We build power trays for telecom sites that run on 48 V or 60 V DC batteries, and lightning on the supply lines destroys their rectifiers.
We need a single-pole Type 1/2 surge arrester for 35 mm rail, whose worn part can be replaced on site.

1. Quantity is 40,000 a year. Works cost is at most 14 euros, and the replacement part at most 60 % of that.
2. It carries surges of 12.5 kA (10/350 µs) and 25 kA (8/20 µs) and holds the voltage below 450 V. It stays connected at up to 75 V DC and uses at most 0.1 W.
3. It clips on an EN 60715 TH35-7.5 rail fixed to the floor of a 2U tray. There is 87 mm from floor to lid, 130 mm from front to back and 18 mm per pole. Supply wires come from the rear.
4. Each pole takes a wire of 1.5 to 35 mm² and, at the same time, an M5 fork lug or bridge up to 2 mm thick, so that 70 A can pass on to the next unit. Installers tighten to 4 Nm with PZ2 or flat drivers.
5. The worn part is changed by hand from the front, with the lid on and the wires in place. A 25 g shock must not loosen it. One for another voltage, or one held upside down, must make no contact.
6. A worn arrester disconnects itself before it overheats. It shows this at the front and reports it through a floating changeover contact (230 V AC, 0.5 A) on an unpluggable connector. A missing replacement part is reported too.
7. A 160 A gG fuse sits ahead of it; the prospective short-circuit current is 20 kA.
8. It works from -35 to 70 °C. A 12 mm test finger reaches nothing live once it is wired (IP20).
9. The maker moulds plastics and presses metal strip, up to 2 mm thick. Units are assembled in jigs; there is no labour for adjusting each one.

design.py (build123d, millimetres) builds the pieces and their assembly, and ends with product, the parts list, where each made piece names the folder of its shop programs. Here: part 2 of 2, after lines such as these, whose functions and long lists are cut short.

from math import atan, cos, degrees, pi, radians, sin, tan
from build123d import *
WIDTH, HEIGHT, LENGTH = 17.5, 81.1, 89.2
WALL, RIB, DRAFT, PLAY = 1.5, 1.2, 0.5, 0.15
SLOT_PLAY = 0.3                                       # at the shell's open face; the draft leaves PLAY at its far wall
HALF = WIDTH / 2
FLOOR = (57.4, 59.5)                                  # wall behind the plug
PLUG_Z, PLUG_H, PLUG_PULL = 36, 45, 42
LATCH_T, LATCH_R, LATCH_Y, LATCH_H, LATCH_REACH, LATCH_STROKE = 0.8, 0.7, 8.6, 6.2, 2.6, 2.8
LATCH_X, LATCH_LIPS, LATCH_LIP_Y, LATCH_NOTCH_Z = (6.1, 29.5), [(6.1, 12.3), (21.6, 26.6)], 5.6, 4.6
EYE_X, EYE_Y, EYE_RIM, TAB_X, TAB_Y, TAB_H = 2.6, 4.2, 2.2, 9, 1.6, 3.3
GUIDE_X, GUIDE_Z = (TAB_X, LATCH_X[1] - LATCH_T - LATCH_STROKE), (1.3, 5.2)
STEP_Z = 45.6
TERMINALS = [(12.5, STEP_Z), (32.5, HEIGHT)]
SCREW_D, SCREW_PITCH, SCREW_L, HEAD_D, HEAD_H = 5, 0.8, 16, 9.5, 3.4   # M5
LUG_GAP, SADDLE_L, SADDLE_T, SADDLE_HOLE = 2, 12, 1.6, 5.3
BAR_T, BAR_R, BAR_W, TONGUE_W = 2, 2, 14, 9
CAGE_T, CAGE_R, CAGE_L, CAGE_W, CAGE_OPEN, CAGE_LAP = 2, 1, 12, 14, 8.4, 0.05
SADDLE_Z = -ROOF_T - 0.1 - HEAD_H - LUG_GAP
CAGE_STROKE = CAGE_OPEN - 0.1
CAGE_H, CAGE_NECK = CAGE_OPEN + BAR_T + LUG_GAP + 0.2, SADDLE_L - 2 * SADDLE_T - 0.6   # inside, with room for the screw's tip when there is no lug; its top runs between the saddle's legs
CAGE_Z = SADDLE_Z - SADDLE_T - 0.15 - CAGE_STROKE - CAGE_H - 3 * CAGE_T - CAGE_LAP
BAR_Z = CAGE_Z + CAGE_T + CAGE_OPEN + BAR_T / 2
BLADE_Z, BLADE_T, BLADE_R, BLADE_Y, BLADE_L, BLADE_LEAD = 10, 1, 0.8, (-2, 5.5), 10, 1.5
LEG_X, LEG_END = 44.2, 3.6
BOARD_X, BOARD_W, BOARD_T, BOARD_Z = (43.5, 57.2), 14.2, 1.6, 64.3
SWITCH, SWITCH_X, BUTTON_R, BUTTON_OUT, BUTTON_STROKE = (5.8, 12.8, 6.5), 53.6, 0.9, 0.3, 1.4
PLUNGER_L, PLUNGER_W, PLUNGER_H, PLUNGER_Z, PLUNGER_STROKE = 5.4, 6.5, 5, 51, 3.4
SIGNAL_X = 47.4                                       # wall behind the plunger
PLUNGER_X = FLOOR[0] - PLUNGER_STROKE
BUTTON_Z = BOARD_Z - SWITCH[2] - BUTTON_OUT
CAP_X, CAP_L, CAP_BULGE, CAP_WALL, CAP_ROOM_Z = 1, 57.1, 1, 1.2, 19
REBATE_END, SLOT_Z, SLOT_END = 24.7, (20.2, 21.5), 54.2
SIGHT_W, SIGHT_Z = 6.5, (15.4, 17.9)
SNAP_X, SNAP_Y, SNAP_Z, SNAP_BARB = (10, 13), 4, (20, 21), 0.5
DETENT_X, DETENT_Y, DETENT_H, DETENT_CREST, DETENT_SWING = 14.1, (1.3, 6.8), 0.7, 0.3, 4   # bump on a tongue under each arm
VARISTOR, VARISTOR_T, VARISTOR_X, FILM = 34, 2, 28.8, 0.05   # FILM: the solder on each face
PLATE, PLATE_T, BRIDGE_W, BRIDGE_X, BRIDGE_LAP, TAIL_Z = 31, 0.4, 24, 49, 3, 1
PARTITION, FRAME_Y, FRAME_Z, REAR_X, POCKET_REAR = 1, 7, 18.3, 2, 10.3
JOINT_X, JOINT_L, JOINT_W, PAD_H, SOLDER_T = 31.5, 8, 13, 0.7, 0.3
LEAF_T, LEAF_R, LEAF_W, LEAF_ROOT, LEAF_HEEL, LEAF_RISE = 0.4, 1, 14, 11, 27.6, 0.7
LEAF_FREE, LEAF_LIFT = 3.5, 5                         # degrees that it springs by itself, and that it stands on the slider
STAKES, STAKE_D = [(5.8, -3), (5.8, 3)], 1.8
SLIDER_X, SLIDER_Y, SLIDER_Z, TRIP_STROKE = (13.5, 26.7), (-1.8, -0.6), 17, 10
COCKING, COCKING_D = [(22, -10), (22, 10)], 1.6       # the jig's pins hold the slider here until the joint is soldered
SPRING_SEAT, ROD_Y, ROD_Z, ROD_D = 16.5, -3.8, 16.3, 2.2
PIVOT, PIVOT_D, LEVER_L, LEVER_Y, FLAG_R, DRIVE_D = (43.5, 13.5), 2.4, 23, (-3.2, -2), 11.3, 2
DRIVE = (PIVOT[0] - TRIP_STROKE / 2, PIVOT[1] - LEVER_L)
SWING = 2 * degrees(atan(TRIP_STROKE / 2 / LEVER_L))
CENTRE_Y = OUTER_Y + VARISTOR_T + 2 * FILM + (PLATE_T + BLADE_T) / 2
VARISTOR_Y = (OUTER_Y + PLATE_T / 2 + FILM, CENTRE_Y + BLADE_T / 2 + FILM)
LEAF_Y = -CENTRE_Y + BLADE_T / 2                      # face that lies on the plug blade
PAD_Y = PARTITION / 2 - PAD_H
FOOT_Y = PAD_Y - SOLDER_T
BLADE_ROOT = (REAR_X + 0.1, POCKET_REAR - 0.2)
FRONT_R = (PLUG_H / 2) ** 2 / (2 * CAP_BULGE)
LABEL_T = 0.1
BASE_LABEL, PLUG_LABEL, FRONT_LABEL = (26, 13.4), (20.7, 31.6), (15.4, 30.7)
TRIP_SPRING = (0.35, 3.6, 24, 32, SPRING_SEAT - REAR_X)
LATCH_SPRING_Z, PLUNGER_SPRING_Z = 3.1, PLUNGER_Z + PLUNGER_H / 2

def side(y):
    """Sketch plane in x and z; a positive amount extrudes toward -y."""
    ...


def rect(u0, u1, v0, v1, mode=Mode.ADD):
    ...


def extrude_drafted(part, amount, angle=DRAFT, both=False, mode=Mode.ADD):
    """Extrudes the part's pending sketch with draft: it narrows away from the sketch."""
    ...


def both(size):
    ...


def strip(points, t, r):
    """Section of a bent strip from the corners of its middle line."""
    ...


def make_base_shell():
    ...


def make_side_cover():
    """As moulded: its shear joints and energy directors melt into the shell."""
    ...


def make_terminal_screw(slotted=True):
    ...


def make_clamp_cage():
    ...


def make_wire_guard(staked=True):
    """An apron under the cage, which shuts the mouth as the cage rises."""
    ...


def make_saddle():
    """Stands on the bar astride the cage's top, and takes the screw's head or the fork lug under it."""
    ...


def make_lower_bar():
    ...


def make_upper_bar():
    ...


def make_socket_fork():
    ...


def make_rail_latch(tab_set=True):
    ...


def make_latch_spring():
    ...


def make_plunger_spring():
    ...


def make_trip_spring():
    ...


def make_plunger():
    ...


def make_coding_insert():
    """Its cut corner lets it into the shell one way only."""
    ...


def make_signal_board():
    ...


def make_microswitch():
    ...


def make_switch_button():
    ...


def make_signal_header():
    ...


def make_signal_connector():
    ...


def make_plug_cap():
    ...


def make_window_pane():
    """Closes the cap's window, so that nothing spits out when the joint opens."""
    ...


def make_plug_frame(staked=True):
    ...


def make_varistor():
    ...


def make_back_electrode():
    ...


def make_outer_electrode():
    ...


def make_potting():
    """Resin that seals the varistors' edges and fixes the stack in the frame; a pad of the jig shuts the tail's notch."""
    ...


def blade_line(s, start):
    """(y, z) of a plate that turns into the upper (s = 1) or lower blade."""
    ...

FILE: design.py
def blade(s, start):
    with BuildPart() as contact:
        with BuildSketch(Plane.YZ.offset(BLADE_ROOT[0])):
            add(strip(blade_line(s, start), BLADE_T, BLADE_R))
        extrude(amount=BLADE_ROOT[1] - BLADE_ROOT[0])
        with BuildSketch(Plane.XY.offset(s * BLADE_Z)) as tongue:
            rect(-BLADE_L, BLADE_ROOT[0], s * BLADE_Y[0], s * BLADE_Y[1])
            chamfer(tongue.vertices().group_by(Axis.X)[0], BLADE_LEAD)
        extrude(amount=BLADE_T / 2, both=True)
    return contact.part


def make_centre_electrode():
    with BuildPart() as electrode:
        with BuildSketch(side(CENTRE_Y)):
            with Locations((VARISTOR_X, 0)):
                RectangleRounded(PLATE, PLATE, 2)
            rect(BLADE_ROOT[0], VARISTOR_X, 2 - BLADE_Z, TAIL_Z)
        extrude(amount=BLADE_T / 2, both=True)
        add(blade(-1, TAIL_Z))
    return electrode.part


def stake_holes():
    with BuildSketch(Plane.XZ) as holes:
        with Locations(*STAKES):
            Circle(STAKE_D / 2 + 0.1)
    return holes.sketch


def make_plug_blade():
    with BuildPart() as contact:
        add(blade(1, -LEAF_W / 2))
        extrude(stake_holes(), amount=HALF, mode=Mode.SUBTRACT)
    return contact.part


def leaf_line():
    y, foot = LEAF_Y + LEAF_T / 2, FOOT_Y - LEAF_T / 2
    heel, knee = LEAF_HEEL + LEAF_T / 2 * tan(radians(22.5)), y - LEAF_RISE
    return [(BLADE_ROOT[0], y), (LEAF_ROOT, y), (heel - foot + knee, knee), (heel, foot), (JOINT_X + JOINT_L / 2, foot)]


def make_leaf():
    with BuildPart() as leaf:
        with BuildSketch():
            add(strip(leaf_line(), LEAF_T, LEAF_R))
        extrude(amount=LEAF_W / 2, both=True)
        extrude(stake_holes(), amount=HALF, mode=Mode.SUBTRACT)
    return leaf.part


def make_solder_preform():
    with BuildPart() as preform:
        Box(JOINT_L - 1, SOLDER_T, JOINT_W - 1, align=(Align.CENTER, Align.MAX, Align.CENTER))
    return preform.part


def make_slider():
    (rear, nose), (top, under) = SLIDER_X, SLIDER_Y
    knee = LEAF_HEEL + top - FOOT_Y                           # where the leaf's slope meets the plate
    rail = ROD_Z - TRIP_SPRING[1] / 2 - 0.4
    with BuildPart() as slider:
        with BuildSketch(side(under)):
            rect(rear, SPRING_SEAT, *both(rail))
            rect(SPRING_SEAT, nose, *both(SLIDER_Z))
            rect(nose, DRIVE[0] + 2.5, -SLIDER_Z, DRIVE[1] + 2)
            with Locations(*COCKING):
                Circle(COCKING_D / 2, mode=Mode.SUBTRACT)
        extrude(amount=under - top)
        with BuildSketch():
            Polygon((knee, top), (nose, top), (nose, top + nose - knee))
        extrude(amount=LEAF_W / 2 + 0.2, both=True, mode=Mode.SUBTRACT)
        with BuildSketch(side(top)):                          # spring seats, rails, and the pin that turns the indicator
            for s in (-1, 1):
                rect(SPRING_SEAT, SPRING_SEAT + RIB, s * rail, s * (ROD_Z + TRIP_SPRING[1] / 2))
                rect(SPRING_SEAT, nose, s * (rail - RIB), s * rail)
            with Locations(DRIVE):
                Circle(DRIVE_D / 2)
        extrude_drafted(slider, FRAME_Y + top)
        for s, tip in [(1, PLUNGER_X - FLOOR[1]), (-1, REAR_X + 0.5)]:   # spring rods; the upper one works the plunger
            with BuildSketch(Plane.YZ.offset(SPRING_SEAT + RIB / 2)):
                with Locations((ROD_Y, s * ROD_Z)):
                    Circle(ROD_D / 2)
            extrude(amount=tip - SPRING_SEAT - RIB / 2)
            chamfer(slider.edges(Select.LAST).filter_by(GeomType.CIRCLE).sort_by(Axis.X)[0], 0.4)
    return slider.part


def make_indicator():
    with BuildPart() as lever:
        with BuildSketch(side(LEVER_Y[1])):
            Circle(PIVOT_D / 2 + 1.1)
            with Locations(Rot(0, 0, -90 - SWING / 2)):       # fork that the slider's pin runs in
                Polygon((0, -1.5), (LEVER_L - 5, -1.5), (LEVER_L - 3, -2.4), (LEVER_L + 2, -2.4), (LEVER_L + 2, 2.4), (LEVER_L - 3, 2.4), (LEVER_L - 5, 1.5), (0, 1.5))
                rect(LEVER_L - 1.5, LEVER_L + 3, *both(DRIVE_D / 2 + 0.1), Mode.SUBTRACT)
            with Locations(Rot(0, 0, -8)):
                rect(0, FLAG_R - 0.5, *both(1.5))
        extrude(amount=LEVER_Y[1] - LEVER_Y[0])
        with BuildSketch(side(LEVER_Y[0])):
            Circle(PIVOT_D / 2 + 1.1)
        extrude_drafted(lever, FRAME_Y + LEVER_Y[0])
        with BuildSketch(side(LEVER_Y[0])):                   # flag
            Circle(FLAG_R)
            Circle(FLAG_R - RIB, mode=Mode.SUBTRACT)
            with Locations(Rot(0, 0, -8)):
                rect(0, FLAG_R + 1, *both(1.7), Mode.INTERSECT)
        extrude_drafted(lever, LEVER_Y[0] - SIGHT_W / 2 - 0.3)
        with BuildSketch(side(LEVER_Y[1])):
            Circle(PIVOT_D / 2 + 0.1)
        extrude_drafted(lever, FRAME_Y, angle=-DRAFT, mode=Mode.SUBTRACT)
    return lever.part


def make_label(size, radius):
    with BuildPart() as label:
        with BuildSketch(Plane.XZ):
            RectangleRounded(*size, radius)
        extrude(amount=LABEL_T)
    return label.part


def make_base_label():
    return make_label(BASE_LABEL, 1)


def make_plug_label():
    return make_label(PLUG_LABEL, 2)


def make_front_label():
    with BuildPart() as label:
        with BuildSketch(Plane.XZ):
            with Locations((-FRONT_R, 0)):
                Circle(FRONT_R + LABEL_T)
                Circle(FRONT_R, mode=Mode.SUBTRACT)
            rect(-2, 2, *both(FRONT_LABEL[1] / 2), Mode.INTERSECT)
        extrude(amount=FRONT_LABEL[0] / 2, both=True)
    return label.part


if __name__ == "__main__":
    plug = Pos(FLOOR[1], 0, PLUG_Z)
    along_x = Rot(0, 90, 0)
    screw, cage, fork, varistor, trip_spring = make_terminal_screw(), make_clamp_cage(), make_socket_fork(), make_varistor(), make_trip_spring()
    guard, saddle = make_wire_guard(), make_saddle()
    header = Pos(BOARD_X[1], 0, BOARD_Z + BOARD_T)
    assembly = Compound(children=[
        Location() * make_base_shell(),  # Base shell-1
        Location() * make_side_cover(),  # Side cover-1
        *[Pos(x, 0, z + SADDLE_Z) * screw for x, z in TERMINALS],  # Terminal screw
        *[Pos(x, 0, z + CAGE_Z + CAGE_STROKE) * cage for x, z in TERMINALS],  # Clamp cage
        *[Pos(x, 0, z + CAGE_Z + CAGE_STROKE) * guard for x, z in TERMINALS],  # Wire guard
        *[Pos(x, 0, z + SADDLE_Z) * saddle for x, z in TERMINALS],  # Saddle
        Pos(TERMINALS[0][0], 0, STEP_Z + BAR_Z) * make_lower_bar(),  # Lower bar-1
        Pos(TERMINALS[1][0], 0, HEIGHT + BAR_Z) * make_upper_bar(),  # Upper bar-1
        *[Pos(LEG_X + BAR_T / 2, s * sum(BLADE_Y) / 2, PLUG_Z + s * BLADE_Z) * fork for s in (-1, 1)],  # Socket fork
        Location() * make_rail_latch(),  # Rail latch-1
        Pos(GUIDE_X[0] + WALL, 0, LATCH_SPRING_Z) * along_x * make_latch_spring(),  # Latch spring-1
        Pos(PLUNGER_X, ROD_Y, PLUNGER_SPRING_Z) * make_plunger(),  # Plunger-1
        Pos(SIGNAL_X, ROD_Y, PLUNGER_SPRING_Z) * along_x * make_plunger_spring(),  # Plunger spring-1
        Pos(FLOOR[0] - SLOT_PLAY, 0, PLUG_Z) * make_coding_insert(),  # Coding insert-1
        Pos(BOARD_X[0], 0, BOARD_Z) * make_signal_board(),  # Signal board-1
        Pos(SWITCH_X, 0, BOARD_Z) * make_microswitch(),  # Microswitch-1
        Pos(SWITCH_X, ROD_Y, BUTTON_Z) * make_switch_button(),  # Switch button-1
        header * make_signal_header(),  # Signal header-1
        header * make_signal_connector(),  # Signal connector-1
        plug * make_plug_cap(),  # Plug cap-1
        plug * make_window_pane(),  # Window pane-1
        plug * make_plug_frame(),  # Plug frame-1
        *[plug * Pos(VARISTOR_X, y, 0) * varistor for y in VARISTOR_Y],  # Varistor
        plug * make_outer_electrode(),  # Outer electrode-1
        plug * make_centre_electrode(),  # Centre electrode-1
        plug * make_back_electrode(),  # Back electrode-1
        plug * make_potting(),  # Potting-1
        plug * make_plug_blade(),  # Plug blade-1
        plug * make_leaf(),  # Disconnector leaf-1
        plug * Pos(JOINT_X, PAD_Y, 0) * make_solder_preform(),  # Solder preform-1
        plug * make_slider(),  # Slider-1
        *[plug * Pos(REAR_X, ROD_Y, z) * along_x * trip_spring for z in both(ROD_Z)],  # Trip spring
        plug * Pos(PIVOT[0], 0, PIVOT[1]) * make_indicator(),  # Indicator-1
        Pos(38.5, -HALF, 58.3) * make_base_label(),  # Base label-1
        plug * Pos(32.8, -HALF, 0) * make_plug_label(),  # Plug label-1
        plug * Pos(CAP_L - FRONT_R, 0, 0) * Rot(0, 0.7, 0) * Pos(FRONT_R, 0, 0) * make_front_label(),  # Front label-1
    ])

    def made(folder, material, finish, **more):
        return {"folder": folder, "material": material, "finish": finish, **more}

    def in_plug(x, y, z):
        return [FLOOR[1] + x, y, PLUG_Z + z]

    def put(*copies, way=(0, -1, 0), travel=25):
        return {"put": list(copies), "from": way, "travel": travel}

    X, Y, Z = [1, 0, 0], [0, 1, 0], [0, 0, 1]
    BLACK, RED, GREEN = "#2c2f30 plastic", "#d0201a plastic", "#62bd55 plastic"
    PBT, PA, COPPER, BRASS = "PBT-GF30 V0", "PA6 V0", "copper ETP", "brass C260"
    WIRE = "stainless steel 304"
    SWITCH_NAME = "SMD microswitch, changeover, 250 V AC 1 A, 0.5 mm pretravel, 1.7 mm travel"
    TURNS = 360 * CAGE_STROKE / SCREW_PITCH
    tiers = [(1, "lower", "Lower bar-1", *TERMINALS[0]), (2, "upper", "Upper bar-1", *TERMINALS[1])]
    product = {
        "name": "Type 1/2 DIN rail surge arrester",
        "yearly": 40000,
        "pieces": {
            "Base shell": made("base_shell", PBT, BLACK),
            "Side cover": made("side_cover", PBT, BLACK),
            "Terminal screw": made("terminal_screw", "bolt steel 23MnB4", "zinc steel",
                                   threads=[{"male": True, "d": SCREW_D, "pitch": SCREW_PITCH, "from": [0, 0, -SCREW_PITCH], "to": [0, 0, -SCREW_L]}]),
            "Clamp cage": made("clamp_cage", "steel DC01", "zinc steel",
                               threads=[{"male": False, "d": SCREW_D, "pitch": SCREW_PITCH, "from": [0, 0, CAGE_H + CAGE_T], "to": [0, 0, CAGE_H + 3 * CAGE_T]}]),
            "Wire guard": made("wire_guard", PA, BLACK, set=True),
            "Saddle": made("saddle", BRASS, "tin"),
            "Lower bar": made("lower_bar", BRASS, "tin"),             # hard-rolled strip
            "Upper bar": made("upper_bar", BRASS, "tin"),
            "Socket fork": made("socket_fork", "phosphor bronze", "tin", flexible=True),
            "Rail latch": made("rail_latch", "structural steel S355", "zinc steel", set=True),
            "Latch spring": made("latch_spring", WIRE, "stainless steel"),
            "Plunger": made("plunger", PA, "white plastic"),
            "Plunger spring": made("plunger_spring", WIRE, "stainless steel"),
            "Coding insert": made("coding_insert", PA, RED),
            "Signal board": made("signal_board", "FR4", "green"),
            "Microswitch": {"bought": SWITCH_NAME, "finish": "black plastic", "material": "PBT-GF30", "grams": 0.5},
            "Switch button": {"bought": SWITCH_NAME, "finish": "white plastic", "material": "acetal (POM)", "grams": 0.02},
            "Signal header": {"bought": "PCB header 3.81, three-way, 250 V 8 A", "finish": GREEN, "material": "PA6", "grams": 0.9},
            "Signal connector": {"bought": "pluggable screw terminal 3.81, three-way, 250 V 8 A", "finish": GREEN, "material": "PA6", "grams": 2.2},
            "Plug cap": made("plug_cap", PBT, BLACK),
            "Window pane": made("window_pane", "polycarbonate", "clear plastic"),
            "Plug frame": made("plug_frame", PBT, BLACK, set=True),
            "Varistor": {"bought": "zinc oxide varistor 34 x 34, 75 V AC 100 V DC, silvered faces", "finish": "dark grey ceramic", "material": "ceramic ZnO varistor", "grams": 13},
            "Outer electrode": made("outer_electrode", COPPER, "tin"),
            "Centre electrode": made("centre_electrode", COPPER, "tin"),
            "Back electrode": made("back_electrode", COPPER, "tin"),
            "Potting": made("potting", "cast epoxy", "#3a6ea5 plastic"),
            "Plug blade": made("plug_blade", COPPER, "tin"),
            "Disconnector leaf": made("leaf", "phosphor bronze", "tin", flexible=True),
            "Solder preform": {"bought": "solder preform Sn42Bi58, 138 C, 7 x 12 x 0.3", "finish": "tin", "material": "tin", "grams": 0.22},   # tin-bismuth
            "Slider": made("slider", PBT, BLACK),
            "Trip spring": made("trip_spring", WIRE, "stainless steel"),
            "Indicator": made("indicator", PA, RED),
            "Base label": made("base_label", "polyester film", "white plastic"),
            "Plug label": made("plug_label", "polyester film", "white plastic"),
            "Front label": made("front_label", "polyester film", "white plastic"),
        },
        "bodies": {
            "base": ["Base shell-1"],
            "latch": ["Rail latch-1"],
            **{f"{name} screw": [f"Terminal screw-{n}"] for n, name, *_ in tiers},
            **{f"{name} cage": [f"Clamp cage-{n}", f"Wire guard-{n}"] for n, name, *_ in tiers},
            "plunger": ["Plunger-1"],
            "button": ["Switch button-1"],
            "plug": ["Plug cap-1", "Window pane-1", "Plug frame-1", "Varistor-1", "Varistor-2", "Outer electrode-1", "Centre electrode-1", "Back electrode-1", "Potting-1",
                     "Plug blade-1", "Solder preform-1", "Trip spring-1", "Trip spring-2", "Plug label-1", "Front label-1"],
            "leaf": ["Disconnector leaf-1"],
            "slider": ["Slider-1"],
            "indicator": ["Indicator-1"],
        },
        "joins": [
            ["Side cover-1", "Base shell-1", "weld"],                 # ultrasonic: seven shear-joint studs, and energy directors on walls and ribs
            *[[f"Wire guard-{n}", f"Clamp cage-{n}", "stake"] for n, *_ in tiers],
            ["Socket fork-1", "Lower bar-1", "weld"],                 # laser
            ["Socket fork-2", "Upper bar-1", "weld"],
            ["Disconnector leaf-1", "Plug blade-1", "weld"],
            ["Microswitch-1", "Signal board-1", "solder"],
            ["Signal header-1", "Signal board-1", "solder"],
            ["Signal connector-1", "Signal header-1", "snap"],
            *[[f"Varistor-{n}", electrode, "solder"] for n, outer in [(1, "Outer electrode-1"), (2, "Back electrode-1")] for electrode in ("Centre electrode-1", outer)],
            ["Back electrode-1", "Outer electrode-1", "solder"],      # tin-silver paste, all five in one reflow
            *[["Potting-1", copy, "glue"] for copy in ("Plug frame-1", "Varistor-1", "Varistor-2")],
            ["Solder preform-1", "Outer electrode-1", "solder"],      # the thermal joint
            ["Solder preform-1", "Disconnector leaf-1", "solder"],
            ["Plug frame-1", "Plug blade-1", "stake"],
            ["Plug frame-1", "Plug cap-1", "snap"],
            ["Window pane-1", "Plug cap-1", "glue"],
            ["Base label-1", "Side cover-1", "glue"],                 # self-adhesive
            ["Plug label-1", "Plug cap-1", "glue"],
            ["Front label-1", "Plug cap-1", "glue"],
        ],
        "joints": [
            {"name": "latch", "type": "slide", "on": "base", "moves": "latch", "at": [TAB_X, 0, LATCH_SPRING_Z], "axis": [-1, 0, 0], "range": [0, LATCH_STROKE]},
            *[{"name": f"{name} screw", "type": "turn-slide", "on": "base", "moves": f"{name} screw", "at": [x, 0, z + SADDLE_Z], "axis": [0, 0, -1],
               "range": {"turn": [-TURNS, 0], "slide": [-LUG_GAP, 0]}, "holds_by": [f"Terminal screw-{n}", f"Clamp cage-{n}"]} for n, name, bar, x, z in tiers],
            *[{"name": f"{name} cage", "type": "slide", "on": "base", "moves": f"{name} cage", "at": [x, 0, z + CAGE_Z], "axis": Z, "range": [-CAGE_STROKE, 0]}
              for n, name, bar, x, z in tiers],
            {"name": "plug", "type": "slide", "on": "base", "moves": "plug", "at": in_plug(0, 0, 0), "axis": X, "range": [0, PLUG_PULL], "comes_out": True,
             "holds_by": ["Plug cap-1", "Base shell-1"]},             # the two detents; the forks' friction adds to them
            # The solder holds the leaf until it melts; the leaf then bends away from the electrode by LEAF_FREE and the slider wedges it the rest
            {"name": "leaf", "type": "hinge", "on": "plug", "moves": "leaf", "at": in_plug(LEAF_ROOT, LEAF_Y + LEAF_T / 2, 0), "axis": [0, 0, -1], "range": [0, LEAF_LIFT],
             "flexes": "Disconnector leaf-1"},
            # The trip runs once and cannot be reset
            {"name": "trip", "type": "slide", "on": "plug", "moves": "slider", "at": in_plug(SPRING_SEAT, SLIDER_Y[1], 0), "axis": X, "range": [0, TRIP_STROKE],
             "after": {"leaf": LEAF_LIFT}, "holds_by": ["Disconnector leaf-1", "Slider-1"]},
            {"name": "indicator", "type": "hinge", "on": "plug", "moves": "indicator", "at": in_plug(PIVOT[0], LEVER_Y[1], PIVOT[1]), "axis": [0, -1, 0], "range": [0, SWING]},
            {"name": "plunger", "type": "slide", "on": "base", "moves": "plunger", "at": [PLUNGER_X, ROD_Y, PLUNGER_SPRING_Z], "axis": X, "range": [0, PLUNGER_STROKE]},
            {"name": "button", "type": "slide", "on": "base", "moves": "button", "at": [SWITCH_X, ROD_Y, BUTTON_Z], "axis": [0, 0, -1], "range": [0, BUTTON_STROKE]},
        ],
        "limbs": [{"name": f"{name} detent", "of": "Plug cap-1", "box": box, "at": in_plug(REBATE_END, 0, s * (PLUG_H / 2 - 0.5)), "axis": [0, -s, 0], "range": [0, DETENT_SWING]}
                  for name, s, box in [("upper", 1, [[SNAP_X[1] - 0.2, -HALF, SLOT_Z[1] - 0.1], [REBATE_END, HALF, PLUG_H / 2 + 1]]),
                                       ("lower", -1, [[SNAP_X[1] - 0.2, -HALF, -PLUG_H / 2 - 1], [REBATE_END, HALF, 0.1 - SLOT_Z[1]]])]],
        "stops": [
            {"joint": "latch", "at": 0, "between": ["Rail latch-1", "Base shell-1"]},
            {"joint": "latch", "at": LATCH_STROKE, "between": ["Rail latch-1", "Base shell-1"]},
            *[{"joint": f"{name} cage", "at": 0, "between": [f"Clamp cage-{n}", bar]} for n, name, bar, *_ in tiers],
            *[{"joint": f"{name} screw.slide", "at": 0, "between": [f"Terminal screw-{n}", f"Saddle-{n}"]} for n, name, *_ in tiers],
            {"joint": "plug", "at": 0, "between": ["Plug frame-1", "Base shell-1"]},
            {"joint": "trip", "at": TRIP_STROKE, "between": ["Slider-1", "Plug frame-1"]},
            {"joint": "plunger", "at": PLUNGER_STROKE, "between": ["Plunger-1", "Base shell-1"]},
        ],
        "couples": [{"follows": f"{name} cage", "drive": f"{name} screw.turn", "ratio": SCREW_PITCH / 360, "between": [f"Clamp cage-{n}", f"Terminal screw-{n}"]}
                    for n, name, *_ in tiers],
        "loops": [{"between": ["indicator", "slider"], "type": "slot", "at": in_plug(DRIVE[0], sum(LEVER_Y) / 2, DRIVE[1]), "axis": Y,
                   "along": [sin(radians(SWING / 2)), 0, cos(radians(SWING / 2))]}],
        "followers": [{"joint": "plunger", "between": ["Plunger-1", "Slider-1"], "toward": 1},
                      {"joint": "button", "between": ["Switch button-1", "Plunger-1"], "toward": 1},
                      *[{"joint": f"{name} detent", "between": ["Plug cap-1", "Base shell-1"], "toward": -1} for name in ("upper", "lower")]],
        "springs": [
            {"copy": "Latch spring-1", "from": ["base", [GUIDE_X[0] + WALL, 0, LATCH_SPRING_Z]], "to": ["latch", [LATCH_X[1] - LATCH_T, 0, LATCH_SPRING_Z]]},
            {"copy": "Plunger spring-1", "from": ["base", [SIGNAL_X, ROD_Y, PLUNGER_SPRING_Z]], "to": ["plunger", [PLUNGER_X - RIB, ROD_Y, PLUNGER_SPRING_Z]]},
            *[{"copy": f"Trip spring-{n}", "from": ["plug", in_plug(REAR_X, ROD_Y, z)], "to": ["slider", in_plug(SPRING_SEAT, ROD_Y, z)]}
              for n, z in enumerate(both(ROD_Z), 1)],
        ],
        "order": [
            {"put": ["Base shell-1"]},
            # A terminal goes in screwed shut, so that its guard passes over the pocket's floor
            *[step for n, name, bar, *_ in tiers for step in [
                {"group": f"{name} terminal", "steps": [
                    {"put": [bar]},
                    put(f"Socket fork-{n}", way=X),
                    {"group": f"{name} cage", "steps": [{"put": [f"Clamp cage-{n}"]}, put(f"Wire guard-{n}", way=[0, 0, -1])]},
                    put(f"@{name} cage", way=[-1, 0, 0]),
                    put(f"Saddle-{n}", way=Z),
                    put(f"Terminal screw-{n}", way=Z)]},
                put(f"@{name} terminal")]],
            {"group": "plunger", "steps": [{"put": ["Plunger-1"]}, put("Plunger spring-1", way=[-1, 0, 0])]},
            put("@plunger"),
            put("Coding insert-1"),
            {"group": "board", "steps": [{"put": ["Signal board-1"]}, put("Microswitch-1", "Switch button-1", way=[0, 0, -1]), put("Signal header-1", way=Z)]},
            put("@board"),
            put("Side cover-1"),
            put("Latch spring-1", way=[0, 0, -1]),
            {"put": ["Rail latch-1"], "path": [[28, 0, 0], [0, 0, -12]]},
            put("Signal connector-1", way=X, travel=40),
            {"group": "plug", "steps": [
                {"put": ["Plug frame-1"]},
                {"group": "stack", "steps": [{"put": ["Centre electrode-1"]}, put("Varistor-1"), put("Varistor-2", way=Y), put("Outer electrode-1"), put("Back electrode-1", way=Y)]},
                put("@stack", way=Y),
                {"put": ["Potting-1"], "in_place": "poured"},
                {"group": "slider", "steps": [{"put": ["Slider-1"]}, put("Trip spring-1", "Trip spring-2", way=[-1, 0, 0])]},
                put("@slider"),
                put("Solder preform-1"),
                {"group": "leaf", "steps": [{"put": ["Plug blade-1"]}, put("Disconnector leaf-1", way=Y)]},
                put("@leaf"),
                put("Indicator-1"),
                {"group": "cap", "steps": [{"put": ["Plug cap-1"]}, put("Window pane-1", way=[-1, 0, 0], travel=70)]},
                put("@cap", way=X, travel=70),
                put("Plug label-1"),
                put("Front label-1", way=X)]},
            put("@plug", way=X, travel=45),
            put("Base label-1"),
        ],
        "show": [
            {"move": {"latch": LATCH_STROKE, "plug": PLUG_PULL}, "seconds": 1.5},
            {"move": {"latch": 0, "plug": 0}, "seconds": 1.5},
            *[{"move": {f"{name} screw.{how}": to for _, name, *_ in tiers}, "seconds": seconds}
              for how, to, seconds in [("turn", -TURNS, 1.5), ("slide", -LUG_GAP, 0.4), ("slide", 0, 0.4), ("turn", -TURNS / 2, 1)]],
            {"move": {"leaf": LEAF_LIFT}, "seconds": 0.3},
            {"move": {"trip": TRIP_STROKE}, "seconds": 1.2},
        ],
        "stands": False,
        "mounted": ["Base shell-1"],
        # 100 V DC or 75 V AC; the 80 A pass from the wire in a cage through bar and saddle to the 16 mm2 fork lug under the head;
        # the 25 kA need a 160 A gG fuse ahead; IP20 when wired
        "spec": {"size": [None, WIDTH, HEIGHT], "grams": 180, "volts": 100, "amps": 80, "ka": 25, "watts_lost": 0.06, "ip": 20, "celsius": [-40, 80],
                 "mates": [["Base shell-1", "DIN foot"]],
                 "swap": {"pull": X, "grip": "Plug cap-1", "live": False, "tools": False},
                 "loads": [{"joint": f"{name} screw.turn", "newton_metres": 4.5} for _, name, *_ in tiers],
                 "work": [{"drive": f"{name} screw.turn", "by": "hand", "out": f"{name} cage", "travel": CAGE_STROKE} for _, name, *_ in tiers]},
    }
